To: design team
Subject: Machine tending arm, kick-off

Integrators who build lathe cells want a six-axis robot arm to load and unload CNC lathes. Their customers run three shifts and cannot staff the nights. We plan 1,500 a year. It is a middle-priced product: buyers compare prices, but a stopped lathe costs them more than a small saving.

**Work**
- Payload 50 kg at the tool flange, gripper included, its centre up to 200 mm in front of the flange and 100 mm off its axis.
- Reach 2,050 mm from the floor axis to the wrist centre.
- Lathes and tables stand all round the arm, so it needs a full 360° about the floor axis.
- At least 150°/s on the three main axes, 220°/s on the next two and 300°/s at the tool.
- Repeatability ±0.1 mm.
- Supply it with a gripper for round steel blanks, 140 to 150 mm across and up to 10 kg.
- If power or air fails, it must hold its pose and its blank.

**Surroundings**
- Chips and water-mixed coolant. IP54 overall, IP67 at the wrist, which goes inside the lathe. Motors must be closed in.
- The wrist, without gripper, may be at most 250 mm wide to pass between chuck and turret.
- At most 650 kg with gripper, without the control cabinet.

**Fits to**
- Floor plates 650 mm square, with four M20 threads 430 × 480 mm apart.
- Tool face ISO 9409-1-100-6-M8.
- Our control cabinet: 400 V three-phase, 2.5 kW mean draw, cables ending in a size 24 B heavy-duty plug.
- Shop air at 6 bar.

We are a robot builder with our own machining and assembly. Only our router takes pieces longer than a metre, and it can only cut lightly. Tooling must pay for itself at 1,500 a year.

## Design

**1. What gravity asks of each joint**

The worst case is the arm stretched out level with 50 kg (490 N) at its offset limits. I estimate the lower arm at 80 kg, the elbow at 85, and the forearm and wrist at 20 each.

| Joint | Static need | Rated drive |
|---|---|---|
| J2 shoulder | 490 N × 2.29 m = 1,120, plus 1,740 for the links: 2,860 N m | 28 N m × 129 × 0.85 = 3,070 |
| J3 elbow | 490 × 1.42 = 695, plus 325: 1,020 N m | 1,176 (reducer's limit) |
| J4 roll | 490 × 0.39 = 190, plus about 15: 205 N m | 4 × 101 × 0.75 = 303, taken as 300 |
| J5 tilt | the same 205 N m | 4 × 78.75 × 0.75 = 236 |
| J6 tool | 490 × 0.1 = 49 N m | 4 × 51.25 × 0.75 = 153 |

J1 carries no weight in its direction of turning. Its 4,200 N m peak against about 570 kg m² gives 7.4 rad/s², so it reaches 175°/s in about 0.4 s.

**2. Links that add up to the reach**

J2 stands 150 mm ahead of the floor axis. The lower arm is 870 long and the forearm 1,016, offset by 170. That gives 150 + 870 + √(1,016² + 170²) = 2,050 mm.

A spring balancer would allow a smaller J2 motor. It adds pivots in the chips, and by the estimate above the 5 kW motor holds the load without it. A parallel link with the J3 motor low down would lighten the elbow, but it would restrict an elbow that should fold from −190° to +75°.

**3. Reducers that are also the joints**

Each axis runs on a cycloidal reducer with its own main bearings, so no separate joint bearings are needed at J1 to J4 or J6. J2 needs the 4,410 N m size: the next smaller, of 3,136 N m, would hold 2,860 at rest, but allows only 7,840 of J2's 9,200 N m peak.

J1 and J3 use hollow reducers with the motor beside the axis, so cables pass through the centre. Both use the same type of 3 kW motor and 24-tooth pinion; centre gears of 96 and 78 teeth give total ratios of 139 and 119.

**4. A full turn between solid stops**

A fixed lug would cost travel: a 40 mm pin and a 44 mm lug at 208 mm radius block 84/208 rad, or 23°. So the pin under the turret swings a loose pawl against one of two lugs on the base. J1 gets its 360°, with 2° to spare at each end. J2 lands on rubber buffers, and J3's pin on lugs of the lower arm.

**5. No motor in the wrist**

A wrist motor is 182 mm long. With its 47 mm reducer it makes 229 mm across the wrist before any bearing or cover, and it would sit in the coolant. So all three 1 kW motors stand at the elbow and drive through a sleeve, a tube of 34 mm and a rod of 19 mm, one inside the other.

The rod spans 812 mm between bearings. Its whirl speed is (π/2) × 5,110 m/s × 4.75 mm / (812 mm)² = 58 Hz, or 3,470 rpm; it runs at 2,510 at most. A 15 mm rod would whirl at 2,740, too close.

Bevel and mitre gears turn the drives round the corner. Their teeth are straight, because these can be milled. Spiral teeth run more quietly but need a generating machine.

**6. The whole forearm rolls**

With J4 at the far end of a fixed forearm, a 164 mm reducer of 7 kg would hang near the lathe. At the root it is out of the way, but its bearings carry about 800 N m of tilt at rest. They are rated for 1,660, which 1 g of upward acceleration nearly uses up. J2's or J3's peak can exceed that, so the controller must cap both at full stretch.

**7. Iron near the floor, aluminium further out**

The base is cast iron; turret and lower arm are ductile iron. At its waist the lower arm is a box of 172 × 87 mm with 9 mm walls and a section modulus of about 180 cm³. J2's full peak of 9,200 N m gives about 50 MPa there. Aluminium of the same section would bend more than twice as far.

Elbow housing, gear case, forearm and wrist are aluminium A356, since their weight loads J2 at 0.87 m and beyond.

The wrist cap's eight M8 bolts at 20 kN each hold 8 × 20 kN × 0.15 × 40 mm = 960 N m by friction, against J5's peak of 612.

**8. Cables inside except at J2, air outside**

The bundle is 37 mm at J1 and 28 mm at J3, in pipes of 59 and 44 mm bore. Free lengths of 1,080 and 725 mm take the twist. At J2 the cables cross from turret to lower arm in the open, behind a guard. No wire goes beyond the elbow. Two air hoses loop round J4 and follow the forearm in a conduit.

**9. Holding on when supplies fail**

Every motor has a spring-applied brake. The valve keeps the jaws shut with its coil dead, and a spring in the gripper keeps the grip without air. Three jaws at 1,000 N with friction of 0.15 hold 450 N; a 10 kg blank weighs 98 N. With 5 mm of stroke either way, the fingers close on 134 to 154 mm.

**Making it, at 1,500 a year**
- Large housings and covers: sand castings with 1.5° draft. Patterns cost far less than dies of this size; whether they pay at this volume is to be costed.
- Lower arm: held at three points on the router and cut lightly, both reducer seats in one set-up.
- Lids, frames, plates and brackets: laser-cut sheet. Gaskets: cut with steel-rule dies.
- Gears: 16MnCr5, hobbed or milled, case-hardened, with ground seats or hub faces.
- Shafts, pipes, sleeves and stop pins: turned; shafts, pipes and pins are also ground where they fit or seal.
- Bought: motors, reducers, bearings, seals, gripper, valve, connectors.

**Assembly and service**
1. Bolt the base to an open stand. Press the cable pipe into the J1 reducer, add its gear, and bolt the reducer under the turret. Bolt both to the base from below.
2. Add the J1 motor, J2 reducer, lower arm and J2 motor, then the elbow with its reducer and motor.
3. Fit the valve to the elbow. Build forearm, wrist and their three motors on a bench, and bolt them to the elbow as one unit.
4. Lay the harness, fit the connector panel, grease, and close the covers.
5. Add the gripper and hoses.

Six bolts release the wrist from the forearm. Each grease bath has filling and outlet plugs. Notches across J2 to J6 and a gauge pin at J1 set the zeros.

**Check against the brief**
- Payload 50 kg at the stated offsets: J3 to J6 hold it at rest. J2 isn't shown to: its 93% of rating rests on guessed link masses, which must be taken from the model; if they are over 12% higher, it needs a stronger motor. Tilt on the main bearings is worked out for J4 only; the other joints are to be tested.
- Reach 2,050 mm and 360° at J1: met.
- Speeds: met as the tops of short moves, save J2's under full load, at 175, 175, 175, 250, 250 and 355°/s. J1's motor then turns at 4,070 of its 4,200 rpm, and J2's reducer at 29 rpm, where its class is listed for 25 in steady running; 150°/s would keep to that. Lifting the full load at full stretch at 175°/s takes 2,860 × 3.05 = 8.7 kW at J2, or 10.3 kW from its 5 kW motor at 85% efficiency. Whether it gives that even in short bursts must be read from its torque curve; if it can't carry the load at 150°/s either, J2 needs a stronger motor.
- Repeatability: to be tested. J5's two gear meshes add (0.1/30 + 0.1/27.5)/63 = 0.11 mrad of play, or 0.04 mm at the load; J1's mesh adds 0.1/96/34.86 = 0.03 mrad, or 0.07 mm at full stretch. J6's five meshes add (0.1/30 + 0.2/18.75 + 0.2/21)/41 = 0.57 mrad, or 0.06 mm at 100 mm off the axis. In line, these take 0.17 of the 0.2 mm band, so the gears must be paired for less backlash. Any play left in the splines comes on top.
- Blank size: met. Grip: met at rest; in fast moves, and on loss of power or air, to be tested. Holding the pose without power: to be tested, as the brakes' torque is not given.
- Motors closed in: met, all six stand under covers.
- IP54, and IP67 at the wrist: to be tested.
- Wrist width: met, 205 mm over cap and lid screws.
- Mass: met, 567 kg with gripper.
- Floor plate: met. The foot is 534 × 550 mm, its M20 holes 430 × 480 mm apart; J2's peak alone puts 9,200/0.43 = 21 kN on a pair of anchors.
- Tool face: met, six M8 on a 100 mm circle round a 63 mm recess. 400 V and 6 bar: met, as motors and gripper are rated for them. Plug: met in size; whether its frame takes 36 contacts of 40 A beside 20 for signals is to be confirmed; if not, the lines of 4 A or less, to the brakes and the wrist motors, must move to smaller contacts. Mean draw of 2.5 kW: to be tested.
- Three-shift life: to be tested. Price: not costed.

**Weak spots still open**
- The supplied gripper holds blanks at least 335 mm in front of the flange. A full 50 kg needs a shorter tool.
- The tube's two gears overhang and are held square only by press fits of 0.036 mm. Whether the J5 gear's, 5 mm long, stands the tooth force is to be worked out.
- The cables at J2 and the hose loops at J4 and the gripper are exposed to chips, and must be tried at both ends of J2's, J4's and J6's travel.
- Only part of each cable's free length lies along its joint's axis, so twisting life needs a test.
- The EPDM cable grommets stand water but swell in oil: water-mixed coolant, which holds a little, needs a soak test, with a change to NBR if they swell, and neat cutting oil is ruled out.
- Some casting edges are out of the chamfer mill's reach and need deburring by hand.

design.py (build123d, millimetres) builds the pieces and their assembly, and ends with product, the parts list, where each made piece names the folder of its shop programs. Its other words: bodies: what moves as one, the first standing still; joins: how the copies of a body hold; joints: a tree, each at 0 in the pose drawn; stops: copies that meet at the end of a range; couples: gears, screws, belts and cables; followers: pushed along until they touch; order: each copy with the way it comes from, and how far; show: about six seconds of the product at work; stands: false if it is held, hung or bolted down; mounted: what a wall, door or bench holds; pushed: stays until it is moved on; yearly: how many are made in a year; spec: the ratings, loads, sizes and flows of such a product; drives: what moves each axis; tools: tool points with their payload; harnesses: wires and cables with their ends, holds and runs, cut to length; tolerances: datums, sizes and fits that matter, by piece. Part 1 of 5:

FILE: design.py
"""Six-axis machine-tending robot: 50 kg, 2050 mm reach, enclosed motors, with a three-jaw gripper."""

import functools
import math
from types import SimpleNamespace as Sizes

from build123d import *


# ---------------------------------------------------------------- skeleton
J2_FORWARD, J2_HEIGHT = 150, 565
ARM_LENGTH, ELBOW_OFFSET, FOREARM_LENGTH, FLANGE_DISTANCE = 870, 170, 1016, 175
POSE = {"J1": -135, "J2": -13, "J3": 64.5, "J4": 42, "J5": -59, "J6": 0}
TRAVEL = {"J1": (-180, 180), "J2": (-90, 135), "J3": (-190, 75), "J4": (-360, 360), "J5": (-125, 125), "J6": (-360, 360)}
OVERRUN = 2  # J1, J2 and J3 meet their stops so far past their travel

# ---------------------------------------------------------------- shop practice
DRAFT, STOCK = 1.5, 3
SLOPE = math.tan(math.radians(DRAFT))
PITCH = {3: 0.5, 4: 0.7, 5: 0.8, 6: 1, 8: 1.25, 10: 1.5, 12: 1.75, 16: 2}
CLEARANCE = {3: 3.4, 4: 4.5, 5: 5.5, 6: 6.6, 8: 9, 10: 11, 12: 13.5, 16: 17.5}
HEAD = {3: 5.5, 4: 7, 5: 8.5, 6: 10, 8: 13, 10: 16, 12: 18, 16: 24}  # ISO 4762
DRILL_POINT = 140
PLAY, WIDE_PLAY = 0.04, 0.16  # off the diameter of a pilot, and of one over 300
PRESS, PIN_PRESS = 0.07, 0.04  # onto the ground diameter of a pressed sleeve, and of a pressed pin
TIGHT, EASY = 0.006, 0.01  # in the seat of a bearing ring that is pressed (k5; twice that in a housing, and from 50 up), and of one that slides (H6); the bearings have C3 clearance
GASKET, GASKET_GAP = 1.5, 1.25
PLUG = Sizes(size=10, pitch=1, length=8)  # DIN 906 grease plug
NOTCH = Sizes(wide=6, deep=4, long=5)  # a blade gauge drops into the two notches across a joint when it stands at zero


def polar(radius, angle, centre=(0, 0)):
    return centre[0] + radius * math.cos(math.radians(angle)), centre[1] + radius * math.sin(math.radians(angle))


def bolt_circle(diameter, count, first=0, centre=(0, 0)):
    return [polar(diameter / 2, first + 360 * k / count, centre) for k in range(count)]


def oblong(a0, a1, b0, b1, radius=0):
    """Corners (a, b, radius) of a rectangle, anticlockwise."""
    return [(a0, b0, radius), (a1, b0, radius), (a1, b1, radius), (a0, b1, radius)]


def square(width, radius, angle=0, centre=(0, 0)):
    return [(*point, radius) for point in bolt_circle(width * math.sqrt(2), 4, 45 + angle, centre)]


def both_sides(points):
    return [(side * a, b) for a, b in points for side in (-1, 1)]


# ---------------------------------------------------------------- servo motors with brake and absolute encoder
MAIN_MOTOR = Sizes(flange=130, corner=24, ear=12, pilot=110, pilot_high=5, circle=145, bolt=8, ring=(115, 2), shaft=24, shoulder=6, shaft_end=26,
                   key=8, key_high=3, draw_bolt=8, body=104, brake=116, brake_long=38, encoder=84, encoder_long=36, power="M23 6", signal="M12 8")  # J1, J3
SHOULDER_MOTOR = Sizes(flange=174, corner=26, ear=16, pilot=114.3, pilot_high=5, circle=200, bolt=12, ring=(125, 3), shaft=35, shoulder=6, shaft_end=60,
                       key=10, key_high=3, draw_bolt=0, body=104, brake=146, brake_long=46, encoder=90, encoder_long=42, power="M23 6", signal="M12 8")  # J2
WRIST_MOTOR = Sizes(flange=80, corner=8, ear=8, pilot=70, pilot_high=3, circle=90, bolt=6, ring=(73, 1.5), shaft=16, shoulder=4, shaft_end=36,
                    key=5, key_high=2, draw_bolt=5, body=110, brake=66, brake_long=40, encoder=60, encoder_long=32, power="Mini-Fit 2x3", signal="Micro-Fit 2x3")
MOTOR_FLOAT = 0.3  # end room of a motor's front bearing; the motor's own preload washer in it is left off
MOTOR_SEAL = Sizes(high=5, wide=4)  # the lip seal in each motor's pilot, which keeps the reducer's grease out of the windings and the brake

# ---------------------------------------------------------------- reducers with their own main bearings and lip seals
J1_REDUCER = Sizes(flange=360, flange_high=80, body=356, nose=356, case_long=82, pilot=0, grip=42, bolt=12, bolts=bolt_circle(336, 16, 11.25), ring=(308, 3),
                   carrier=290, length=85, spigot=130, spigot_high=5, out_bolt=16, out_bolts=bolt_circle(230, 12, 15), hollow=65, sleeve=110)
J2_REDUCER = Sizes(flange=366, flange_high=26, body=320, nose=320, case_long=80, pilot=0, grip=13, bolt=12, bolts=bolt_circle(342, 24), ring=(300, 3),
                   carrier=280, length=112, spigot=130, spigot_high=5, out_bolt=12, out_bolts=bolt_circle(230, 18), hollow=0, sleeve=56)
J3_REDUCER = Sizes(flange=250, flange_high=22, body=212, nose=212, case_long=56, pilot=168, grip=22, bolt=10, bolts=bolt_circle(232, 16, -146.25)[:14], ring=(196, 3),
                   carrier=180, length=65, spigot=80, spigot_high=5, out_bolt=12, out_bolts=bolt_circle(146, 10, 18), hollow=50, sleeve=110)
J4_REDUCER = Sizes(flange=164, flange_high=50, body=162, nose=162, case_long=52, pilot=110, grip=0, bolt=8, ring=(127, 2),
                   bolts=[polar(73, angle) for angle in (0, 30, 60, 120, 150, 180, 255, 285)],
                   carrier=120, length=66, spigot=90, spigot_high=4, out_bolt=6, out_bolts=bolt_circle(144, 12, 10), hollow=38, sleeve=70, out_flange=156)
J5_REDUCER = Sizes(flange=136, flange_high=18, body=136, nose=124, case_long=45, pilot=105, grip=16, bolt=6, bolts=bolt_circle(122, 8, 22.5), ring=(108, 1.5),
                   carrier=98, length=47, spigot=50, spigot_high=3, out_bolt=8, out_bolts=bolt_circle(80, 8, 22.5), dowels=[(40, 0)], hollow=0, sleeve=32)
J6_REDUCER = Sizes(**{**vars(J5_REDUCER), "pilot": 60, "out_bolt": 6, "dowels": []})
REDUCER_PILOT_HIGH = 3
SLEEVE_SPIGOT, SLEEVE_BOLTS = 80, bolt_circle(96, 6)

# ---------------------------------------------------------------- bearings and shaft seals: bore, outside, width
BEARINGS = {"6810": (50, 65, 7), "6809": (45, 58, 7), "6806": (30, 42, 7), "6206": (30, 62, 16), "6002": (15, 32, 9), "6902": (15, 28, 7)}
J1_SEAL, J3_SEAL, TUBE_SEAL, ROD_SEAL, CHEEK_SEAL = (65, 80, 7), (50, 65, 7), (32, 47, 7), (17, 28, 5), (45, 52, 4)
GEAR_CHAMBER, PIPE_START = 31, -46  # behind the seats of the J1 and J3 reducers
NECK_RING = (58, 2)
SEAL_WASHER = (8.7, 14, 1)  # under the J4 case bolts, whose heads lie in the grease; its rubber lip is drawn as one with the steel ring

# ---------------------------------------------------------------- gears and shafts
MAIN_MODULE, MAIN_PINION_TEETH, J1_GEAR_TEETH, J3_GEAR_TEETH, MAIN_FACE = 2, 24, 96, 78, 18
MAIN_PINION_LONG, GEAR_SETBACK = 30, 10  # the centre gear starts so far behind the reducer's seat
WRIST_MODULE, WRIST_PINION_TEETH, WRIST_GEAR_TEETH, WRIST_FACE = 1.5, 32, 40, 10
CHEEK_GEAR_TEETH, IDLER_TEETH, IDLER_SHANK = 28, 30, 12
BACKLASH = 0.1
BEVEL = Sizes(module=2.5, teeth=22, toe=21, heel=32, outside=57, hub=40, mouth=37)  # toe and heel from the cone's apex
MITRE = Sizes(module=2.5, teeth=15, toe=12.5, heel=22.5, outside=39.6, hub=20)
BACK = Sizes(bevel=78.5, input_bevel=46, mitre=32, stub=24.5)  # from the cone's apex to the face that lies on the shim
SHIM = 0.5  # picked in steps of 0.05 to set each mesh
# Involute splines, with play between the flanks; the hob runs out in a neck, and behind that the hub is centred on a ground seat.
SLEEVE_SPLINE = Sizes(module=1, teeth=46, neck=43, run_out=12, play=0.2)
TUBE_SPLINE = Sizes(module=0.5, teeth=53, neck=25, run_out=9.5, play=0.07)
ROD_SPLINE = Sizes(module=0.5, teeth=26, neck=11.5, run_out=6.5, play=0.07)
J1_CENTRES = MAIN_MODULE * (MAIN_PINION_TEETH + J1_GEAR_TEETH) / 2
J3_CENTRES = MAIN_MODULE * (MAIN_PINION_TEETH + J3_GEAR_TEETH) / 2
WRIST_CENTRES = WRIST_MODULE * (WRIST_PINION_TEETH + WRIST_GEAR_TEETH) / 2
IDLER_CENTRES = WRIST_MODULE * (CHEEK_GEAR_TEETH + IDLER_TEETH) / 2
TUBE = Sizes(outside=34, bore=22, seat=30, centring=5, bevel_seat=14, press=0.03, spline=8)  # its two gears overhang, and their press seats hold them square
ROD = Sizes(outside=19, seat=15, centring=3)  # it would whirl at 3500 rpm, and runs at 2500 at most
END_FLOAT, TUBE_FLOAT, NECK_FLOAT = 0.3, 0.6, 0.1  # of the J6 rod, of the J5 tube's rear bearing as the forearm warms, and of its front bearing
DRAW = 0.3  # a shaft ends so far inside its hub, so that the end screw clamps

# ---------------------------------------------------------------- base; x points to the connector panel
BASE_HIGH, BASE_REAR, BASE_HALF, BASE_WALL, PANEL_FACE = 185, -222, 205, 13, 303
FOOT_REAR, FOOT_HALF, FOOT_HIGH = -232, 275, 30
ANCHORS = [(x, y) for x in (-180, 250) for y in (-240, 240)]  # for M20
BASE_CEILING = 150
BASE_COVER, BASE_COVER_SEAT, BASE_COVER_THICK = oblong(-210, 283, -193, 193, 18), 14, 2
BASE_GASKET = Sizes(thick=4, gap=3.4, lip=3)
BASE_COVER_SCREWS = [(x, y) for x in (-180, -80, 150, 250) for y in (-187, 187)]
BASE_TOOLING = [(x, y) for x in (-100, -30, 100, 170) for y in (-245, 245)]
PANEL, PANEL_THICK = oblong(-190, 190, 10, 168, 6), 6
PANEL_WINDOW = oblong(-168, 168, 30, 148, 10)
PANEL_SCREWS = [(y, z) for y in (-178, -60, 60, 178) for z in (20, 158)]
SOCKET_AT, BATTERY_AT, BOARD_AT, AIR_INLET_AT = (135, 89), (-80, 89), (35, 89), (-152, 125)
SOCKET_SCREWS = [(SOCKET_AT[0] + y, SOCKET_AT[1] + z) for y, z in both_sides([(16, -65), (16, 65)])]  # heavy-duty connector, size 24 B
EARTH_SCREWS, EARTH_WASHER, EARTH_LUG = [(-152, 55), (102, 42)], 0.7, 1  # outside for the cell's earth strap, and inside
BASE_EARTH_SCREWS = [(165, -20), (140, -40)]  # on the bare face under the J1 seat
BATTERY_SCREWS = [(BATTERY_AT[0] + y, BATTERY_AT[1] + z) for y, z in both_sides([(42, -42), (42, 42)])]
BATTERY_FLANGE, BATTERY_DEEP, BATTERY_LID_SCREWS = 10, 60, [(-42, 0), (42, 0)]
SOCKET_FLANGE, SOCKET_DEEP, PLUG_HIGH, GLAND_LONG = 6, 22, 122, 36
GLANDS = {"power": Sizes(at=-19, thread=32, cable=24), "signal": Sizes(at=19, thread=25, cable=13)}
CELL = Sizes(d=34.2, length=61.5, spacing=36)  # IEC R20
BOARD = Sizes(wide=110, high=80, thick=1.6, stand=10, holes=both_sides([(50, -35), (50, 35)]))
LIFTING_EYES = [(x, y) for x in (-186, 236) for y in (-169, 169)]  # M16 threads for DIN 580 eyebolts
# A pin under the turret swings the pawl over against one of two lugs, so that J1 has a whole turn between its stops.
J1_STOP = Sizes(d=40, at=(208, 0), tip=188, root=297)
PAWL = Sizes(pivot=(276, 0), length=76, wide=24, thick=20, swing=34, lug=44, lug_along=54)
PIVOT = Sizes(shoulder=12, length=25, sunk=4.5, size=10, thread=16, head=18, head_high=9)  # ISO 7379 shoulder screw
PAWL_LUGS = [polar((PAWL.wide + PAWL.lug) / 2, side * (90 - PAWL.swing), polar(PAWL.lug_along, side * (180 - PAWL.swing), PAWL.pivot)) for side in (-1, 1)]
J1_ZERO = polar(196, 70)  # an 8 mm gauge pin drops through the turret into the base when J1 stands at zero

# ---------------------------------------------------------------- turret
J2_AT = (J2_FORWARD, J2_HEIGHT)
J1_SEAT = BASE_HIGH + J1_REDUCER.length
SKIRT_RADIUS, SKIRT_BOTTOM, TURRET_PARTING, TURRET_FLOOR, TURRET_WALL = 212, 262, 296, 312, 11
J1_MOTOR_AT, J1_MOTOR_TURN = polar(J1_CENTRES, -85), 10
J1_MOTOR_SEAT = J1_SEAT + GEAR_SETBACK + MAIN_PINION_LONG + MAIN_MOTOR.shoulder
J2_DISC_RADIUS, J2_DISC_FACE, J2_MOTOR_SEAT, J2_SEAT, TURRET_BACK = 192, 12, 8, 40, 52
RIM_LEAN, RIM_Y, RIM_WIDE, RIM_THICK, RIM_STOCK = 30, -100, 30, 20, 2
RIM_CORNERS = [(x, s, 20) for x, s in ((-264, -182), (-209, -252), (194, -252), (295, -100), (328, 28), (272, 150), (11, 150), (-264, 12))]
BACK_CORNERS = [(x, z, 20) for x, z in ((-196, 350), (-160, 290), (150, 290), (280, 440), (322, 590), (262, 688), (15, 688), (-205, 520))]
RIM_SCREWS = [(-250, 3), (-250, -87), (-250, -177), *[(-202 + 97 * k, -238) for k in range(5)], (234, -166), (282, -94), (313, 27),
              (263, 136), (180, 136), (97, 136), (14, 136), (-74, 92), (-162, 47)]
COVER_WALL, COVER_FLANGE, SHOULDER_COVER_HIGH = 5, 6, 114
SPOT_FACE = Sizes(d=10, seat=4.5)  # under the M5 heads on the cast covers that have no clamp frame
DECK_CORNERS, DECK_TOP, DECK_END = [(-192, 30, 14), (0, 30, 14), (0, 239, 14), (-125, 239, 14)], 432, 236
DECK_HATCH, DECK_LID = oblong(-95, -27, 140, 208, 12), oblong(-111, -11, 124, 224, 8)
DECK_SCREWS = [(x, y) for x in (-102, -38) for y in (133, 215)]
BUFFER_AT, BUFFER_HIGH = (-135, 125), 30  # the lower arm lands on it leaning back
FRONT_BUFFER_AT = (145, 122, 165)  # where the arm's lug lands on the other, leaning forward
GUARD_CORNERS, GUARD_THICK = [(-75, 315, 12), (70, 315, 30), (285, 545, 85), (150, 715, 85), (-75, 425, 30)], 20
GUARD_SCREWS = [(x, z) for x in (-56, -24) for z in (335, 408)]
TURRET_TOOLING = [polar(196, 35), polar(196, 78)]
J1_GREASE_PORT = (0, 287)  # inlet at the side of the skirt, outlet at its rear
J2_GREASE_PORTS = [(J2_FORWARD - 102, J2_HEIGHT), (J2_FORWARD + 15, J2_HEIGHT - 102)]  # on the pad beside the motor
J2_VENT = (J2_FORWARD + 15, J2_HEIGHT + 139)
STRIP = Sizes(thick=2, half=8)  # the clamp frames under the cover screws

# ---------------------------------------------------------------- lower arm; z runs from J2 to J3
ARM_PARTING, ARM_BACK, ARM_WALL = 138, 205, 9
J2_RIM, J2_HUB_BACK, J2_HUB_RADIUS = 72, 180, 180
J3_SEAT, J3_RIM, J3_HUB_RADIUS = 112, 119, 139
J2_FACE, J3_FACE = J2_SEAT + J2_REDUCER.length, J3_SEAT + J3_REDUCER.length
BEAM_ROWS = [(40, 140, 80, 168), (100, 126, 79, 170), (160, 112, 81, 177), (220, 100, 91, 197), (280, 93, 105, 208), (340, 89, 116, 208), (400, 87, 121, 208),
             (460, 86, 121, 208), (520, 86, 121, 208), (580, 87, 121, 208), (640, 91, 121, 208), (700, 100, 121, 208), (760, 112, 121, 207), (820, 124, 122, 200)]  # z, half width, near y, far y
LUG_CORNERS = [(40, 90, 8), (146, 90, 8), (142, 262, 10), (40, 268, 8)]
CHANNEL_HALF, CHANNEL_FLOOR, CHANNEL_SPAN = 27, 160, (186, 722)
ARM_GREASE_PORTS, ARM_VENT = [(-85, 0), (85, 0)], (0, ARM_LENGTH + 104)
ARM_COVER_CORNERS = [(-58, 340, 14), (58, 340, 14), (58, ARM_LENGTH + 58, 50), (-58, ARM_LENGTH + 58, 50)]
ARM_COVER_SCREWS, ARM_COVER_HIGH = both_sides([(49, z) for z in (360, 530, 700, ARM_LENGTH)]), 102
ARM_EARTH_SCREW, ARM_EARTH_SEAT = (0, 520), 166
J3_STOP = Sizes(d=30, circle=158, angle=175, root=81, tip=119, lug=40, lug_span=(110, 152))  # a pin in the elbow's flank, between two lugs on the arm's hub

# ---------------------------------------------------------------- elbow; x runs along the forearm from J3
LID_FACE, LID_THICK, ELBOW_HALF, ELBOW_FRONT, ELBOW_TOP, ELBOW_PARTING, BARREL_RADIUS = -120, 3, 102, 135, 279, 30, 137
ELBOW_TUCK = 22
LID_CORNERS = [(-222, 53, 12), (-187, -114, 90), (ELBOW_FRONT, -80, 12), (ELBOW_FRONT, 30, 12), (-30, 127, 12), (-124, 121, 12)]
LID_SCREWS = [(-204, 47), (-179, -57), (-96, -90), (10, -79), (119, -66), (119, 21), (42, 67), (-34, 111), (-119, 106)]
J3_MOTOR_AT, J3_MOTOR_TURN = (-J3_CENTRES, 0), 8
J3_MOTOR_SEAT = J3_SEAT - GEAR_SETBACK - MAIN_PINION_LONG - MAIN_MOTOR.shoulder
ROOF_SLOPE, ROOF_FOOT, ROOF_STOCK = 35, (-130, 0, 125), 5.5
MOTOR_ROOM_HALF = 85
SEAT_TOOLING = [polar(116, angle) for angle in (-22.5, 135, -135)]
J3_GREASE_PORT, CASE_GREASE_PORT = 92, 175  # along their axes
MOTOR_COVER_CORNERS = oblong(-22, 266, -101, 101, 8)
MOTOR_COVER_SCREWS = [(u, y) for u in (-12, 54, 120, 186, 252) for y in (-94.5, 94.5)] + [(-12, -32), (-12, 32)]
MOTOR_PLATE_THICK, CASE_FLANGE_THICK, NOSE_RADIUS, GEAR_FLOOR, J4_SEAT = 10, 15, 92, 189, 208
CASE_BACK = ELBOW_FRONT + MOTOR_PLATE_THICK
CASE_CORNERS = [(-101, -110, 14), (101, -110, 14), (101, 59, 25), (52, 108, 25), (-52, 108, 25), (-101, 59, 25)]  # about the J4 axis
CASE_BOLTS = both_sides([(62, 82), (91, 46), (75, -92), (28, -100)])
CASE_DOWELS, CASE_TOOLING = both_sides([(92, 22)]), both_sides([(90, -62)])
CASE_PIN = Sizes(d=6, head=5.97, length=30, seated=10, land=1.2)  # a round dowel sets gear case, motor plate and housing to each other, and a diamond pin clocks them
WRIST_MOTOR_AT = {"J4": polar(WRIST_CENTRES, 90), "J5": polar(WRIST_CENTRES, 220), "J6": polar(WRIST_CENTRES, 320)}
GEAR_PLANE = {"J6": 149, "J5": 162, "J4": 175}
REAR_BEARING = 199.5
VALVE_PLATE, VALVE_PLATE_SCREWS = [(14, 176, 5), (60, 128, 5), (130, 128, 5), (130, 204, 5), (14, 204, 5)], [(24, 193), (110, 193)]
VALVE_AT, VALVE_PAD, VALVE_PLATE_THICK = (92, 158), -105, 4
VALVE_SCREWS, VALVE_STUB = [(26, -18), (26, 18)], (-22, 30)

# ---------------------------------------------------------------- forearm and wrist
FOREARM_ROOT, COLLAR_END, COLLAR_RADIUS = J4_SEAT + J4_REDUCER.length, 324, 78
WRIST_JOINT, WRIST_FLANGE_RADIUS, WRIST_FLANGE_THICK = -150, 66, 14  # from the wrist centre
FOREARM_END = FOREARM_LENGTH + WRIST_JOINT
WRIST_BOLTS = [polar(58, side + angle) for side in (0, 180) for angle in (-17, 0, 17)]
FLANGE_FLATS = Sizes(across=110, at=837)
NECK_ROWS = [(-140, 47, 47, 46), (-112, 45, 38.5, 30), (-80, 43, 38, 26), (-30, 42, 38, 22)]  # x, half width, half height, corner radius
NECK_PILOT = 8
WRIST_DOWEL = (0, 48)
CLIP_STATIONS, CLIP_PAD, CLIP_REACH = (410, 730), 62, 26
CONDUIT = Sizes(outside=32, wall=2, start=335, end=820, grommet=12)
HUB_RADIUS, HUB_FACE, J5_SEAT = 58.5, 45, -48
CHEEK_INSIDE, CHEEK_FLOOR, CHEEK_FACE, CHEEK_HALF, CHEEK_GEAR_PLANE = 48, 64, 84, 49, 66
J6_SEAT, PLATE_BACK, PLATE_HALF, CAP_FOOT, CAP_RADIUS, CAP_RIM = 116, 100, 70, 84, 82, -75
HAND_PORT, HAND_OUTLET, HAND_OUTLET_FACE = (20, 72), (92, 0), -36  # for grease
SECOND_SHAFT = 2 * IDLER_CENTRES
CHEEK_CORNERS = [(-CHEEK_HALF, -CHEEK_HALF, 48), (J6_SEAT, -CHEEK_HALF, 3), (J6_SEAT, CHEEK_HALF, 3), (-CHEEK_HALF, CHEEK_HALF, 48)]
CHEEK_POCKET = oblong(-24.5, SECOND_SHAFT + 24.5, -26, 26, 25)
CHEEK_SCREWS = [(-39, 0), *[(x, z) for x in (-5, 43, 91) for z in (-39, 39)], *[(109, z) for z in (-24, 24)]]
CAP_SCREWS, CAP_DOWELS = [(-86, z) for z in (-35, -12, 12, 35)], [(-86, z) for z in (-23.5, 23.5)]
CAP_FOOT_HALF, CAP_GRIP, FOOT_SHIM, WASHER = 44, 7, 1, (8.4, 16, 1.6)
CARTRIDGE = Sizes(start=36, seat=40, bearings=(25, 50))  # along the J5 axis; it is pressed in between its two bearings
CARTRIDGE_NUT = Sizes(pitch=1.5, flats=46, thick=5, seat=34.5)  # clamps the cartridge in the wrist body, where it also carries the hand's support bearing
CHEEK_SEAL_AT, SUPPORT_BEARING = 51, 56
IDLER_FLANGE = Sizes(d=34, thick=1.5)  # it reaches over the support bearing's outer ring and keeps it in its bore
NOTCH_ANGLE = {"J2": -30, "J3": 200, "J4": 25, "J5": -90, "J6": 90}

# ---------------------------------------------------------------- tool
FLANGE = Sizes(outside=125, recess=63, deep=6, bolts=bolt_circle(100, 6, 30), dowel=(50, 0))  # ISO 9409-1-100-6-M8
FLANGE_THICK = FLANGE_DISTANCE - J6_SEAT - J6_REDUCER.length
ADAPTER = Sizes(outside=120, waist=76, cheek=14, length=82, bore=50)
GRIPPER = Sizes(outside=128, length=122, guide=4, bolts=bolt_circle(100, 3, 60), stroke=10)
JAW = Sizes(inner=20, outer=104, wide=40, high=40, screws=(29, 45), finger=84)
FINGER = Sizes(wide=50, deep=40, corner=4, length=112, screws=[(4, -12), (4, 12)], seat=41)
FINGER_SLEEVE = Sizes(outside=16, collar=19, collar_high=3, spigot=13, sunk=4, relief=0.3)  # it seats on its shoulder, with the spigot clear of the floor

# ---------------------------------------------------------------- harness brackets
BRACKET = Sizes(thick=3, wide=36, leg=-21, toe=8, high=48, bridge=32, slot=(11, 4), corner=3, holes=((-10, -2), (10, -2)))
POST_HIGH = 92
BASE_TIE, DECK_TIE, WALL_TIE, ARM_TIES, ELBOW_TIE = (112, 100), (-61, 192), (-100, 472), ((240, 167), (410, 163)), (2, -50)
DECK_TIE_SEAT, WALL_TIE_SEAT = 345, 22
GROMMET = Sizes(thick=12, bore=28, squeeze=1.6)
DECK_WINDOW, DECK_WINDOW_AT = oblong(-25, 25, -29, 29, 12), (191, 379)
GROOVE = Sizes(at=342, half=35, play=1.5)  # across the arm's cable channel


# ================================================================ frames of the links
BASE = Rot(0, 0, 180 - POSE["J1"])
RIM = Pos(0, RIM_Y, J2_HEIGHT) * Rot(90 - RIM_LEAN, 0, 0)
ARM = Pos(J2_FORWARD, 0, J2_HEIGHT) * Rot(0, POSE["J2"], 0)
FRONT_BUFFER = ARM * Rot(0, TRAVEL["J2"][1] + OVERRUN - POSE["J2"], 0) * Pos(FRONT_BUFFER_AT) * Rot(0, -90, 0) * Pos(0, 0, -BUFFER_HIGH)
ELBOW = ARM * Pos(0, 0, ARM_LENGTH) * Rot(0, POSE["J3"], 0)
ROOF = Pos(*ROOF_FOOT) * Rot(0, -ROOF_SLOPE, 0)
NOSE = ELBOW * Pos(0, 0, ELBOW_OFFSET)
FOREARM = NOSE * Rot(POSE["J4"], 0, 0)
WRIST = FOREARM * Pos(FOREARM_LENGTH, 0, 0)
HAND = WRIST * Rot(0, POSE["J5"], 0)
TOOL = HAND * Pos(FLANGE_DISTANCE, 0, 0) * Rot(POSE["J6"], 0, 0) * Plane.YZ.location


# ================================================================ features
def level(axis, at):
    """The sketch plane square to an axis; its coordinates are the two other axes, in their order."""
    return {"X": Plane.YZ.offset(at), "Y": Plane.XZ.offset(-at), "Z": Plane.XY.offset(at)}[axis]


def facing(way, point, at, turn=0):
    """The place at a point of that plane whose z points along way ("+X", "-Y", ...)."""
    plane = level(way[1], at)
    normal = Vector(*(float(way[0] + "1") * (way[1] == axis) for axis in "XYZ"))
    return Plane(plane.from_local_coords(tuple(point)), plane.x_dir, normal).location * Location((0, 0, 0), (0, 0, turn))


def corner_turns(corners):
    """For each corner of an outline: the ways in and out, the angle between them, and the way that halves it to the left."""
    points = [Vector(*corner[:2]) for corner in corners]
    for k, tip in enumerate(points):
        before, after = (tip - points[k - 1]).normalized(), (points[(k + 1) % len(points)] - tip).normalized()
        yield tip, before, after, math.atan2(before.cross(after).Z, before.dot(after)), Vector(-before.Y - after.Y, before.X + after.X).normalized()


def moved_in(corners, inset):
    """The corners (a, b, radius) of an anticlockwise outline whose sides are moved in."""
    return [(*tuple(tip + inward * (inset / math.cos(bend / 2)))[:2], max(corner[2] - math.copysign(1, bend) * inset, 1) if corner[2:] and corner[2] else 0)
            for corner, (tip, _, _, bend, inward) in zip(corners, corner_turns(corners))]


def corner_arcs(corners):
    """Start, middle, end and signed radius of each round corner."""
    arcs = []
    for (*_, radius), (tip, before, after, bend, inward) in zip(corners, corner_turns(corners)):
        leg, signed = radius * math.tan(abs(bend) / 2), math.copysign(radius, bend)
        arcs.append((tip - before * leg, tip + inward * (signed * (1 / math.cos(bend / 2) - 1)), tip + after * leg, signed))
    return arcs


def outline(corners, plane=Plane.XY, inset=0):
    """A sketch of straight sides and round corners."""
    arcs = corner_arcs(moved_in(corners, inset))
    with BuildSketch(plane) as sketch:
        with BuildLine():
            for k, (start, middle, end, radius) in enumerate(arcs):
                Line(arcs[k - 1][2], start)
                if radius:
                    ThreePointArc(start, middle, end)
        make_face()
    return sketch.sketch


def prism(axis, corners, low, high, inset=0, parting=None, rounds=(0, 0)):
    """An outline extruded along an axis, with draft away from a parting and radii on its low and high edges."""
    way = {"X": Axis.X, "Y": Axis.Y, "Z": Axis.Z}[axis]
    with BuildPart() as block:
        if parting is None:
            extrude(outline(corners, level(axis, low), inset), high - low, dir=way.direction)
        else:
            stations = [low, parting, high] if low < parting < high else [low, high]
            loft([outline(corners, level(axis, at), inset + abs(at - parting) * SLOPE) for at in stations], ruled=True)
        for end, radius in zip((0, -1), rounds):
            if radius:
                fillet(block.faces().sort_by(way)[end].edges(), radius)
    return block.part


def revolved(profile, axis="Z", centre=(0, 0)):
    """A profile of (radius, station, corner radius) turned about an axis."""
    with BuildPart() as body:
        revolve(outline(profile, Plane.XZ), Axis.Z)
    return body.part.moved(facing("+" + axis, centre, 0)) if (axis, centre) != ("Z", (0, 0)) else body.part


def pin(axis, centre, diameter, root, tip, draft=0):
    """A round boss or plug that narrows by draft from its root to its tip."""
    return revolved([(0, root), (diameter / 2 + abs(tip - root) * math.tan(math.radians(draft)), root), (diameter / 2, tip), (0, tip)], axis, centre)


def crowned(axis, body, low, high):
    """A body along X or Y, or a prism of an outline, whose ends have draft about z = 0."""
    reach = 150
    fall = reach * SLOPE
    with BuildPart() as block:
        add(prism(axis, body, low - 1, high + 1) if isinstance(body, list) else body)
        ends = [(low, 0), (low + fall, -reach), (high - fall, -reach), (high, 0), (high - fall, reach), (low + fall, reach)]
        add(prism("Y" if axis == "X" else "X", ends, -2 * reach, 2 * reach), mode=Mode.INTERSECT)
    return block.part


def hood(facets, wall, floor, radius=9):
    """The rounded body under facets of three points each, down to z = floor; with a wall, the room inside it."""
    middle = sum((Vector(*point) for facet in facets for point in facet), Vector()) / (3 * len(facets))
    with BuildPart() as body:
        with Locations((middle.X, middle.Y, -30)):
            Box(3000, 3000, 600, align=(Align.CENTER, Align.CENTER, Align.MIN))
        for a, b, c in ((Vector(*point) for point in facet) for facet in facets):
            out = (b - a).cross(c - a).normalized()
            out *= math.copysign(1, out.dot(a - middle))
            split(bisect_by=Plane(a - out * radius, z_dir=out), keep=Keep.BOTTOM)
        offset(amount=radius - wall, kind=Kind.ARC)
        split(bisect_by=Plane.XY.offset(floor))
    return body.part


def stepped(outside, inside=(), chamfer=0.5):
    """The half section of a turned piece. Steps are (diameter, from, to), and a cone adds its other diameter; each square proud edge is chamfered."""
    outer, inner = ([corner for d, start, end, *other in steps for corner in ((d / 2, start), ((other or [d])[0] / 2, end))] for steps in (outside, inside))
    corners = outer + (inner[::-1] or [(0, outside[-1][2]), (0, outside[0][1])])
    profile = []
    for k, corner in enumerate(corners):
        before, after = Vector(*corner) - Vector(*corners[k - 1]), Vector(*corners[(k + 1) % len(corners)]) - Vector(*corner)
        if corner[0] and before.cross(after).Z > 1e-6 and abs(before.dot(after)) < 1e-6:
            profile += [tuple(Vector(*corner) + way.normalized() * min(chamfer, way.length))[:2] for way in (-before, after)]
        else:
            profile.append(corner)
    return [point for point, last in zip(profile, profile[-1:] + profile) if math.dist(point, last) > 1e-6]


class Side:
    """A machined side of a piece: its faces, seats, holes and threads, in the order in which they are cut."""

    def __init__(self, name, way, frame=Location()):
        self.name, self.way, self.frame, self.features, self.cutters = name, way, frame, [], []
        self.axis, self.up = way[1], int(way[0] + "1")

    def cut(self, bodies, **feature):
        self.cutters += [body.moved(self.frame) for body in bodies]
        self.features.append(Sizes(**feature))

    def sink(self, profile, points, **feature):
        tool = revolved(profile)
        self.cut([tool.moved(facing("+" + self.axis, point, 0)) for point in points], points=list(points), **feature)

    def face(self, corners, at, stock=STOCK):
        """A flat face within an outline."""
        self.cut([prism(self.axis, corners, *sorted((at, at + self.up * (stock + 1))))], kind="face", corners=corners, floor=at, top=at + self.up * stock)

    def pocket(self, corners, top, floor):
        self.cut([prism(self.axis, corners, *sorted((floor, top + self.up)))], kind="pocket", corners=corners, top=top, floor=floor)

    def notch(self, axis, radius, top, centre=(0, 0)):
        """The zero notch of an axis, in a rim."""
        ends = [polar(r, NOTCH_ANGLE[axis], centre) for r in (radius + NOTCH.wide, radius - NOTCH.deep + NOTCH.wide / 2)]
        with BuildPart() as notch:
            with BuildSketch(level(self.axis, top)):
                SlotArc(Edge.make_line(*ends), NOTCH.wide)
            extrude(amount=NOTCH.long, both=True)
        self.cut([notch.part], kind="track", title=f"zero notch of {axis}", points=ends, d=NOTCH.wide, top=top, floor=top - self.up * NOTCH.long)

    def bore(self, d, top, floor, points=((0, 0),), cored=0, fit=False):
        """A round seat with a flat floor; one that fits has a lead-in."""
        lead = 0.6 * fit
        mouth = [(d / 2 + lead, top), (d / 2, top - self.up * lead)] if fit else []
        self.sink([(0, top + self.up), (d / 2 + lead, top + self.up), *mouth, (d / 2, floor), (0, floor)], points,
                  kind="bore", d=d, top=top, floor=floor, cored=cored, lead=lead)

    def drill(self, points, d, top, floor, ream=False, angle=DRILL_POINT):
        tip = floor - self.up * d / 2 / math.tan(math.radians(angle / 2))
        self.sink([(0, top + self.up), (d / 2, top + self.up), (d / 2, floor), (0, tip)], points, kind="drill", d=d, top=top, floor=floor, tip=tip, ream=ream)

    def tap(self, points, size, top, depth, pitch=0, drilled=0):
        pitch = pitch or PITCH[size]
        core, end, floor = round(size - pitch, 1), top - self.up * depth, top - self.up * (drilled or depth + 2 * pitch)
        tip = floor - self.up * core / 2 / math.tan(math.radians(DRILL_POINT / 2))
        self.sink([(0, top + self.up), (size / 2, top + self.up), (size / 2, end), (core / 2, end), (core / 2, floor), (0, tip)], points,
                  kind="tap", size=size, pitch=pitch, d=core, top=top, end=end, floor=floor, tip=tip)

    def port(self, points, top, drilled):
        """A grease passage with the thread for its plug."""
        self.tap(points, PLUG.size, top, PLUG.length + 4, PLUG.pitch, drilled)

    def tooling(self, points, top, floor, sunk=0):
        """Holes for the fixture's screws, whose heads may lie sunk under a face that is milled."""
        self.drill(points, CLEARANCE[6], top, floor)
        if sunk:
            self.relief(points, top, sunk)

    def relief(self, points, top, depth, d=15):
        self.drill(points, d, top, top - self.up * depth, angle=118)

    def backface(self, inner, outer, at, stock):
        """A ring face that looks away from the spindle."""
        far = at - self.up * stock
        self.sink([(inner / 2, at), (outer / 2, at), (outer / 2, far), (inner / 2, far)], [(0, 0)], kind="backface", inner=inner, outer=outer, top=at, floor=far)


def machined(builder, *sides, **notes):
    """Cuts the sides' features; the piece keeps them, and other sizes, for the machinist."""
    if sides:
        add([cutter for side in sides for cutter in side.cutters], mode=Mode.SUBTRACT)
    part = builder.part
    part.sides, part.notes = sides, Sizes(**notes)
    return part


def motor_bolts(motor, centre=(0, 0), turn=0):
    return bolt_circle(motor.circle, 4, 45 + turn, centre)


def pipe_bore(reducer):
    return reducer.hollow - 6


def shifted(points, by):
    return [(point[0] + by[0], point[1] + by[1], *point[2:]) for point in points]


# ================================================================ castings: each gives its outside, and the rooms that cores form
def base_casting():
    with BuildPart() as outside:
        walls = [(BASE_REAR - 3, -BASE_HALF - 3, 30), (PANEL_FACE + 6, -BASE_HALF - 3, 18), (PANEL_FACE + 6, BASE_HALF + 3, 18), (BASE_REAR - 3, BASE_HALF + 3, 30)]
        add(prism("Z", walls, STOCK, BASE_HIGH - STOCK, parting=STOCK, rounds=(0, 10)))
        for y0, y1 in ((-FOOT_HALF, 8 - BASE_HALF), (BASE_HALF - 8, FOOT_HALF)):
            add(prism("Z", oblong(FOOT_REAR, PANEL_FACE - 1, y0, y1, 22), STOCK, FOOT_HIGH + 2, parting=STOCK, rounds=(0, 4)))
        add([pin("Z", anchor, 62, STOCK, -STOCK, 10) for anchor in ANCHORS])
        add(pin("Z", (0, 0), J1_REDUCER.carrier, BASE_HIGH - 5, BASE_HIGH + STOCK, 10))
        add([pin("Z", pad, 34, BASE_HIGH - 5, BASE_HIGH + STOCK, 10) for pad in (PAWL.pivot, *LIFTING_EYES)])
        add([revolved([(0, BASE_HIGH - 5), (PAWL.lug / 2 + 5 * SLOPE, BASE_HIGH - 5), (PAWL.lug / 2 - PAWL.thick * SLOPE, BASE_HIGH + PAWL.thick, 3), (0, BASE_HIGH + PAWL.thick)], "Z", lug)
             for lug in PAWL_LUGS])
        with BuildPart(mode=Mode.SUBTRACT):
            room = oblong(BASE_REAR + BASE_WALL - 3, PANEL_FACE - 18, BASE_WALL - BASE_HALF - 3, BASE_HALF + 3 - BASE_WALL, 20)
            add(prism("Z", room, STOCK - 1, BASE_HIGH - 19, parting=STOCK - 1, rounds=(0, 6)))
            add(revolved([(0, BASE_CEILING - STOCK), (174, BASE_CEILING - STOCK, 4), (180, BASE_HIGH), (0, BASE_HIGH)]), mode=Mode.SUBTRACT)
            add([pin("Z", screw, 24, BASE_COVER_SEAT - STOCK, BASE_COVER_SEAT + 20) for screw in BASE_COVER_SCREWS], mode=Mode.SUBTRACT)
            add([pin("Z", eye, 56, BASE_HIGH - 10, BASE_CEILING - 10, 5) for eye in LIFTING_EYES], mode=Mode.SUBTRACT)
            add(pin("Z", (0, 0), 108, BASE_CEILING - 10, BASE_HIGH + 10, 3))
    return outside.part, [prism("X", PANEL_WINDOW, PANEL_FACE - 50, PANEL_FACE + 40)]


def make_base():
    outside, rooms = base_casting()
    with BuildPart() as base:
        add(outside)
        add(rooms, mode=Mode.SUBTRACT)
        tooling = Side("tooling holes", "+Z")
        tooling.drill(BASE_TOOLING, 9, FOOT_HIGH + 2, 0)
        tooling.drill(ANCHORS, 24, FOOT_HIGH + 2, -STOCK - 1)
        feet, under = Side("feet", "-Z"), Side("bolt seats", "-Z")
        for anchor in ANCHORS:
            feet.face(square(84, 41, centre=anchor), 0)
        under.bore(362, BASE_CEILING - STOCK, BASE_CEILING, cored=104)
        under.bore(26, STOCK, BASE_COVER_SEAT, BASE_COVER_SCREWS)
        under.tap(BASE_COVER_SCREWS, 5, BASE_COVER_SEAT, 11)
        under.tap(shifted([(x, -y) for x, y in BRACKET.holes], BASE_TIE), 5, BASE_CEILING, 11)
        under.tap(BASE_EARTH_SCREWS, 6, BASE_CEILING, 10)
        top = Side("J1 seat", "+Z")
        top.bore(J1_REDUCER.carrier + 10, BASE_HIGH + STOCK, BASE_HIGH, cored=104)
        top.bore(J1_REDUCER.spigot, BASE_HIGH, BASE_HIGH - 6, cored=104, fit=True)
        top.drill(J1_REDUCER.out_bolts, CLEARANCE[16], BASE_HIGH, BASE_CEILING - 1)
        top.bore(38, BASE_HIGH + STOCK, BASE_HIGH, [PAWL.pivot, *LIFTING_EYES])
        top.bore(PIVOT.shoulder, BASE_HIGH, BASE_HIGH - PIVOT.sunk, [PAWL.pivot])
        top.tap([PAWL.pivot], PIVOT.size, BASE_HIGH, PIVOT.sunk + PIVOT.thread + 3)
        top.tap(LIFTING_EYES, 16, BASE_HIGH, 29)
        top.drill([(-J1_ZERO[0], -J1_ZERO[1])], 8, BASE_HIGH - STOCK, BASE_HIGH - 13, ream=True)
        front = Side("panel face", "+X")
        front.face(oblong(-225, 225, -15, 200, 41), PANEL_FACE, stock=6)
        threads = Side("panel threads", "+X")
        threads.tap(PANEL_SCREWS, 6, PANEL_FACE, 13)
        return machined(base, tooling, feet, under, top, front, threads)


def motor_housing(inset, front, back):
    """The turret's motor housing, from behind the leaning rim to the back wall."""
    with BuildPart() as housing:
        loft([outline(RIM_CORNERS, Plane(RIM).offset(front), inset), outline(BACK_CORNERS, level("Y", back), inset)], ruled=True)
    return housing.part


def turret_casting():
    back, floor = TURRET_BACK - 4, TURRET_FLOOR
    disc = [(0, J2_MOTOR_SEAT - STOCK), (116, J2_MOTOR_SEAT - STOCK), (120, J2_DISC_FACE), (J2_DISC_RADIUS, J2_DISC_FACE, 6), (J2_DISC_RADIUS, TURRET_BACK), (0, TURRET_BACK)]
    with BuildPart() as outside:
        add(revolved([(0, 290), (208, 290), (208, 362, 8), (0, 362)]))
        split(bisect_by=level("Y", back - 6))
        add(revolved([(0, J1_SEAT - STOCK), (175, J1_SEAT - STOCK), (176, SKIRT_BOTTOM), (SKIRT_RADIUS - 1, SKIRT_BOTTOM, 4), (SKIRT_RADIUS, TURRET_PARTING),
                      (SKIRT_RADIUS - 1, 305, 6), (120, floor), (0, floor)]))
        add(motor_housing(0, -RIM_THICK, back))
        add(prism("Z", RIM_CORNERS, -RIM_THICK, RIM_STOCK).moved(RIM))
        add(revolved(disc, "Y", J2_AT))
        add(prism("Z", DECK_CORNERS, 299, DECK_TOP - 3, rounds=(0, 6)))
        add(prism("Z", DECK_LID, DECK_TOP - 6, DECK_TOP + STOCK))
        add(pin("Z", BUFFER_AT, 42, DECK_TOP - 6, DECK_TOP + STOCK))
        add(pin("Z", (0, 0), 44, -70, 0, 3).moved(FRONT_BUFFER) & pin("Z", (0, 0), 2 * SKIRT_RADIUS, TURRET_PARTING + 2, DECK_TOP))
        add(prism("Z", shifted([(-22, -70, 2), (30, -24, 24), (30, 24, 24), (-22, 70, 2)], J1_STOP.at), SKIRT_BOTTOM, J1_STOP.root + 14, parting=TURRET_PARTING))
        add(pin("Y", J2_AT, J2_REDUCER.flange - 2 * STOCK, TURRET_BACK + 1, J2_SEAT + STOCK), mode=Mode.SUBTRACT)
        add(pin("Z", (0, 0), 196, J1_SEAT - 5, J1_SEAT + 29, 3), mode=Mode.SUBTRACT)
    with BuildPart() as room:
        add(revolved([(0, floor), (198, floor, 4), (198, 350), (0, 350)]))
        split(bisect_by=level("Y", back - 18))
        add(motor_housing(TURRET_WALL, -RIM_THICK, back - TURRET_WALL))
        split(bisect_by=level("Z", floor))
        add(prism("Z", RIM_CORNERS, -RIM_THICK - 2, 25, inset=RIM_WIDE).moved(RIM))
        add(prism("Z", [(-160, 5, 8), (-11, 5, 8), (-11, DECK_END - 18, 8), (-120, DECK_END - 18, 8)], floor, DECK_TOP - 15))
        add(prism("Z", DECK_HATCH, DECK_TOP - 20, DECK_TOP + 20))
        add(prism("X", shifted(DECK_WINDOW, DECK_WINDOW_AT), -25, 20))
        add(revolved(disc, "Y", J2_AT), mode=Mode.SUBTRACT)
        add(prism("Z", square(MAIN_MOTOR.flange, MAIN_MOTOR.corner, J1_MOTOR_TURN, J1_MOTOR_AT), floor - 2, J1_MOTOR_SEAT + STOCK), mode=Mode.SUBTRACT)
        add(prism("Z", shifted(oblong(-20, 20, -22, 10, 6), DECK_TIE), floor - 2, DECK_TIE_SEAT + STOCK), mode=Mode.SUBTRACT)
        add(prism("Y", shifted(oblong(-20, 20, -22, 10, 6), WALL_TIE), WALL_TIE_SEAT - STOCK, back), mode=Mode.SUBTRACT)
        add(pin("Y", J2_AT, SHOULDER_MOTOR.pilot - 8, 0, TURRET_BACK))
    return outside.part, [room.part]


def make_turret():
    outside, rooms = turret_casting()
    case_bolts = shifted(J2_REDUCER.bolts, J2_AT)
    with BuildPart() as turret:
        add(outside)
        add(rooms, mode=Mode.SUBTRACT)
        tooling = Side("tooling holes", "-Z")
        tooling.drill(TURRET_TOOLING, 9, SKIRT_BOTTOM, TURRET_FLOOR)
        ports = Side("grease ports", "-Y")
        ports.port(J2_GREASE_PORTS, J2_MOTOR_SEAT - STOCK, 42)
        ports.port([J2_VENT], J2_DISC_FACE, 35)
        ports.port([J1_GREASE_PORT], -SKIRT_RADIUS, 70)
        outlet = Side("grease outlet", "-X")
        outlet.port([J1_GREASE_PORT], -SKIRT_RADIUS, 112)
        under = Side("J1 seat", "-Z")
        under.face(oblong(-75, 75, SKIRT_RADIUS - 3, SKIRT_RADIUS + 52, 26), TURRET_PARTING + 1, stock=TURRET_PARTING + 1 - SKIRT_BOTTOM)  # where the gate was
        under.bore(J1_REDUCER.flange - 14, J1_SEAT - STOCK, J1_SEAT, cored=190)
        under.bore(J1_REDUCER.flange, SKIRT_BOTTOM, J1_SEAT, cored=J1_REDUCER.flange - 14, fit=True)
        under.bore(204, J1_SEAT, J1_SEAT + 29, cored=194)
        under.bore(204, J1_SEAT + 29, J1_SEAT + GEAR_CHAMBER)
        under.bore(J1_SEAL[0] + 5, J1_SEAT + GEAR_CHAMBER, TURRET_FLOOR + 1)
        under.bore(J1_SEAL[1], J1_SEAT + GEAR_CHAMBER, J1_SEAT + GEAR_CHAMBER + J1_SEAL[2], cored=J1_SEAL[0] + 5, fit=True)
        under.tap(J1_REDUCER.bolts, 12, J1_SEAT, 22)
        under.bore(J1_STOP.d, SKIRT_BOTTOM, J1_STOP.root, [J1_STOP.at], fit=True)
        under.drill([J1_ZERO], 8, SKIRT_BOTTOM, TURRET_FLOOR, ream=True)
        top, deck = Side("J1 motor seat", "+Z"), Side("deck", "+Z")
        top.face(square(MAIN_MOTOR.flange + 4, 26, J1_MOTOR_TURN, J1_MOTOR_AT), J1_MOTOR_SEAT)
        top.bore(58, J1_MOTOR_SEAT, J1_SEAT + 5, [J1_MOTOR_AT])
        top.bore(MAIN_MOTOR.pilot, J1_MOTOR_SEAT, J1_MOTOR_SEAT - 6, [J1_MOTOR_AT], cored=58, fit=True)
        top.tap(motor_bolts(MAIN_MOTOR, J1_MOTOR_AT, J1_MOTOR_TURN), 8, J1_MOTOR_SEAT, 18)
        deck.face(oblong(-175, 5, 62, 240, 26), DECK_TOP)
        deck.face(shifted(oblong(-24, 24, -26, 13, 11), DECK_TIE), DECK_TIE_SEAT)
        deck.tap(DECK_SCREWS, 5, DECK_TOP, 10)
        deck.tap([BUFFER_AT], 10, DECK_TOP, 19)
        deck.tap(shifted(BRACKET.holes, DECK_TIE), 5, DECK_TIE_SEAT, 11)
        far = Side("J2 seat", "+Y")
        far.bore(J2_REDUCER.flange - 8, J2_SEAT + STOCK, J2_SEAT, [J2_AT], cored=100)
        far.bore(J2_REDUCER.flange, TURRET_BACK, J2_SEAT, [J2_AT], cored=J2_REDUCER.flange - 8, fit=True)
        far.bore(SHOULDER_MOTOR.pilot, J2_SEAT, J2_MOTOR_SEAT - 4, [J2_AT], cored=SHOULDER_MOTOR.pilot - 8, fit=True)
        far.tap([bolt for bolt in case_bolts if bolt[1] < 710], 12, J2_SEAT, 20)
        far.tap([bolt for bolt in case_bolts if bolt[1] > 710], 12, J2_SEAT, 20, drilled=30)
        far.notch("J2", J2_DISC_RADIUS, TURRET_BACK, J2_AT)
        far.face(oblong(-145, 20, 288, 450, 26), DECK_END)
        far.tap(GUARD_SCREWS, 8, DECK_END, 12)
        near = Side("J2 motor seat", "-Y")
        near.face(square(SHOULDER_MOTOR.flange + 6, 26, centre=J2_AT), J2_MOTOR_SEAT)
        near.tap(motor_bolts(SHOULDER_MOTOR, J2_AT), 12, J2_MOTOR_SEAT, 22)
        near.face(shifted(oblong(-32, 32, -34, 22, 26), WALL_TIE), WALL_TIE_SEAT)
        near.tap(shifted(BRACKET.holes, WALL_TIE), 5, WALL_TIE_SEAT, 11)
        rim = Side("cover rim", "+Z", RIM)
        rim.face([(x * 1.04, s * 1.04 + 2, 26) for x, s, _ in RIM_CORNERS], 0)
        rim.tap(RIM_SCREWS, 6, 0, 13)
        boss = Side("front buffer thread", "+Z", FRONT_BUFFER)
        boss.tap([(0, 0)], 10, 0, 19)
        return machined(turret, tooling, ports, outlet, boss, under, top, deck, far, near, rim)


def cover_casting(corners, facets):
    """A hood on a flat flange, with stock under the flange."""
    with BuildPart() as cover:
        add(prism("Z", corners, -2, COVER_FLANGE, parting=-2, rounds=(0, 1.5)))
        add(hood(facets, 0, COVER_FLANGE - 1))
        fillet(cover.faces().filter_by(Plane.XY).filter_by_position(Axis.Z, 1, COVER_FLANGE + 1)[0].inner_wires()[0].edges(), 2)
        room = hood(facets, COVER_WALL, 0)
        add(room, mode=Mode.SUBTRACT)
        extrude(room.faces().sort_by(Axis.Z)[0], 3, dir=(0, 0, -1), mode=Mode.SUBTRACT)
    return cover.part, []

def machined_cover(casting, corners, screws, size, spot_faced=False):
    a, b = zip(*(corner[:2] for corner in corners))
    with BuildPart() as cover:
        add(casting[0])
        holes = Side("screw holes", "-Z")
        holes.drill(screws, CLEARANCE[size], -2, COVER_FLANGE + 0.5)
        land = Side("gasket land", "-Z")
        land.face(oblong(min(a) - 14, max(a) + 14, min(b) - 14, max(b) + 14, 41), 0, stock=2)
        seats = Side("screw seats", "+Z")
        if spot_faced:
            seats.bore(SPOT_FACE.d, COVER_FLANGE + 1, SPOT_FACE.seat, screws, cored=CLEARANCE[size])
        return machined(cover, holes, land, seats)


def shoulder_cover_casting():
    root = [(x, s, COVER_FLANGE) for x, s in ((-238, -172), (-196, -224), (178, -224), (270, -90), (299, 26), (254, 123), (18, 123), (-238, -6))]
    rear, crown, front = (-233, -17, 105), (40, 13, 119), (240, 5, 115)
    return cover_casting(RIM_CORNERS, [((0, -218, COVER_FLANGE), (100, -218, COVER_FLANGE), crown), (root[0], root[7], rear), (root[7], root[6], rear), (root[6], rear, crown),
                                       (root[6], root[5], crown), (root[5], root[4], front), (root[4], root[3], front), (root[3], root[2], (240, -98, 65)),
                                       (root[1], root[0], (-234, -172, 30)), [(*corner[:2], SHOULDER_COVER_HIGH) for corner in (rear, crown, front)]])


def make_shoulder_cover():
    return machined_cover(shoulder_cover_casting(), RIM_CORNERS, RIM_SCREWS, 6)


def motor_cover_casting():
    def across(*ridge):
        (x0, z0), (x1, z1) = ridge
        return [tuple((ROOF.inverse() * Pos(x, y, z)).position) for x, y, z in ((x0, -50, z0), (x0, 50, z0), (x1, 0, z1))]

    ridge = [(-134, 132), (-134, 238), (-80, 275), (66, 275)]
    flanks = [((0, side * 88, COVER_FLANGE), (240, side * 88, COVER_FLANGE), (100, side * 62, 100)) for side in (-1, 1)]
    return cover_casting(MOTOR_COVER_CORNERS, [*(across(a, b) for a, b in zip(ridge, ridge[1:])), *flanks])


def make_motor_cover():
    return machined_cover(motor_cover_casting(), MOTOR_COVER_CORNERS, MOTOR_COVER_SCREWS, 5, spot_faced=True)


def arm_cover_casting():
    ridge = [(356, COVER_FLANGE), (366, 22), (680, ARM_COVER_HIGH), (860, ARM_COVER_HIGH), (905, 56), (910, COVER_FLANGE)]
    flanks = [((side * 41, -400, COVER_FLANGE), (side * 41, -900, COVER_FLANGE), (side * 36, -800, ARM_COVER_HIGH)) for side in (-1, 1)]
    roof = [((-20, -a[0], a[1]), (20, -a[0], a[1]), (0, -b[0], b[1])) for a, b in zip(ridge, ridge[1:])]
    return cover_casting(flipped(ARM_COVER_CORNERS), roof + flanks)


def flipped(corners):
    """An outline as seen from its other side."""
    return [(a, -b, *rest) for a, b, *rest in corners[::-1]]


def make_arm_cover():
    return machined_cover(arm_cover_casting(), flipped(ARM_COVER_CORNERS), flipped(ARM_COVER_SCREWS), 5, spot_faced=True)


def cable_guard_casting():
    with BuildPart() as guard:
        add(prism("Z", shifted(GUARD_CORNERS, (-J2_FORWARD, -J2_HEIGHT)), -GUARD_THICK, -1, parting=-GUARD_THICK, rounds=(0, 4)))
        add(prism("Z", shifted(oblong(-68, -12, 322, 421, 8), (-J2_FORWARD, -J2_HEIGHT)), -3, 2, parting=-3))
        dish = [(2, 325, 10), (66, 325, 20), (272, 545, 75), (150, 698, 75), (2, 508, 20)]
        add(prism("Z", shifted(dish, (-J2_FORWARD, -J2_HEIGHT)), -GUARD_THICK - 1, -8, parting=-GUARD_THICK - 1, rounds=(0, 4)), mode=Mode.SUBTRACT)
    return guard.part, []


def make_cable_guard():
    screws = shifted(GUARD_SCREWS, (-J2_FORWARD, -J2_HEIGHT))
    with BuildPart() as guard:
        add(cable_guard_casting()[0])
        holes = Side("screw holes", "-Z")
        holes.drill(screws, CLEARANCE[8], -GUARD_THICK, 3)
        foot = Side("foot", "+Z")
        foot.face(shifted(oblong(-82, 2, 305, 438, 26), (-J2_FORWARD, -J2_HEIGHT)), 0, stock=2)
        heads = Side("screw seats", "-Z")
        heads.bore(15, -GUARD_THICK, -11, screws, cored=CLEARANCE[8])
        return machined(guard, holes, heads, foot)


def beam(rows, wall=0):
    """The lower arm's box section: flat on both faces, widest at the parting."""
    with BuildPart() as body:
        sections = []
        for z, half, near, far in rows:
            corners = [(2 - half, near, 10), (half - 2, near, 10), (half, ARM_PARTING), (half - 9, far, 14), (9 - half, far, 14), (-half, ARM_PARTING)]
            sections.append(outline(corners, level("Z", z), wall))
        loft(sections)
    return body.part


# Where the stop pin meets each lug, and the side on which the pin lies.
J3_LUGS = [(Pos(0, 0, ARM_LENGTH) * Rot(0, limit + side * OVERRUN - J3_STOP.angle, 0), side) for limit, side in zip(TRAVEL["J3"], (-1, 1))]


def j3_lugs():
    """Each is hollowed to the elbow's stop pin, and stands clear of the barrel."""
    stop, (near, far) = J3_STOP, J3_STOP.lug_span
    with BuildPart() as lugs:
        for place, side in J3_LUGS:
            corners = oblong(J3_HUB_RADIUS - 20, stop.circle + 20, *sorted((-side * 8, -side * (8 + stop.lug))), 4)
            add(prism("Y", corners, near, far, parting=ARM_PARTING).moved(place))
            add([pin("Y", (stop.circle, 0), stop.d, end, ARM_PARTING, DRAFT).moved(place) for end in (near - 1, far + 1)], mode=Mode.SUBTRACT)
        add(pin("Y", (0, ARM_LENGTH), 2 * J3_HUB_RADIUS + 6, near - 1, J3_RIM + 1, DRAFT), mode=Mode.SUBTRACT)
    return lugs.part


def lower_arm_casting():
    elbow, parting = (0, ARM_LENGTH), ARM_PARTING
    channel = oblong(-CHANNEL_HALF, CHANNEL_HALF, *CHANNEL_SPAN, 14)
    with BuildPart() as outside:
        add(beam(BEAM_ROWS))
        add(revolved([(0, J2_RIM - STOCK), (J2_HUB_RADIUS - 2, J2_RIM - STOCK), (J2_HUB_RADIUS, parting), (J2_HUB_RADIUS - 20, J2_HUB_BACK, 16), (0, J2_HUB_BACK)], "Y"))
        add(revolved([(0, J3_RIM - STOCK), (J3_HUB_RADIUS - 1, J3_RIM - STOCK), (J3_HUB_RADIUS, parting), (J3_HUB_RADIUS - 10, ARM_BACK + 4, 18), (0, ARM_BACK + 4)], "Y", elbow))
        add(prism("Y", LUG_CORNERS, 86, 158, parting=parting, rounds=(5, 5)))
        add(j3_lugs())
        add(prism("Y", channel, CHANNEL_FLOOR, ARM_BACK + 10, inset=-2, parting=ARM_BACK + 10, rounds=(4, 0)), mode=Mode.SUBTRACT)
        groove = oblong(-GROOVE.half, GROOVE.half, GROOVE.at - GROOVE.play, GROOVE.at + GROMMET.thick + GROOVE.play, 3)
        add(prism("Y", groove, CHANNEL_FLOOR, ARM_BACK + 10, parting=ARM_BACK + 10), mode=Mode.SUBTRACT)
        for z, seat in ARM_TIES:
            add(prism("Y", oblong(-14, 14, z - 20, z + 20, 6), CHANNEL_FLOOR - 2, seat + 2, parting=CHANNEL_FLOOR - 2))
        add(pin("Y", ARM_EARTH_SCREW, 18, CHANNEL_FLOOR - 2, ARM_EARTH_SEAT + 2, 5))
    with BuildPart() as room:
        add(beam(BEAM_ROWS, ARM_WALL))
        add(prism("Y", oblong(-150, 150, 200, 716), 0, ARM_BACK - 14), mode=Mode.INTERSECT)
        add(prism("Y", oblong(-CHANNEL_HALF - 10, CHANNEL_HALF + 10, 150, 750), CHANNEL_FLOOR - 10, ARM_BACK), mode=Mode.SUBTRACT)
        add(prism("Z", oblong(-45, 45, 108, 146, 10), 120, 210))
        add(prism("Z", oblong(-50, 50, 131, 149, 6), 700, 770))
        add(revolved([(0, 25), (163, 25), (165, J2_RIM - STOCK), (163, 124, 4), (149, 132, 4), (148, J2_FACE - STOCK), (0, J2_FACE - STOCK)], "Y"))
        add(revolved([(0, 70), (127, 70), (129, J3_RIM - STOCK), (128, 148, 3), (113, 156, 4), (112, J3_FACE - STOCK), (0, J3_FACE - STOCK)], "Y", elbow))
    return outside.part, [room.part]
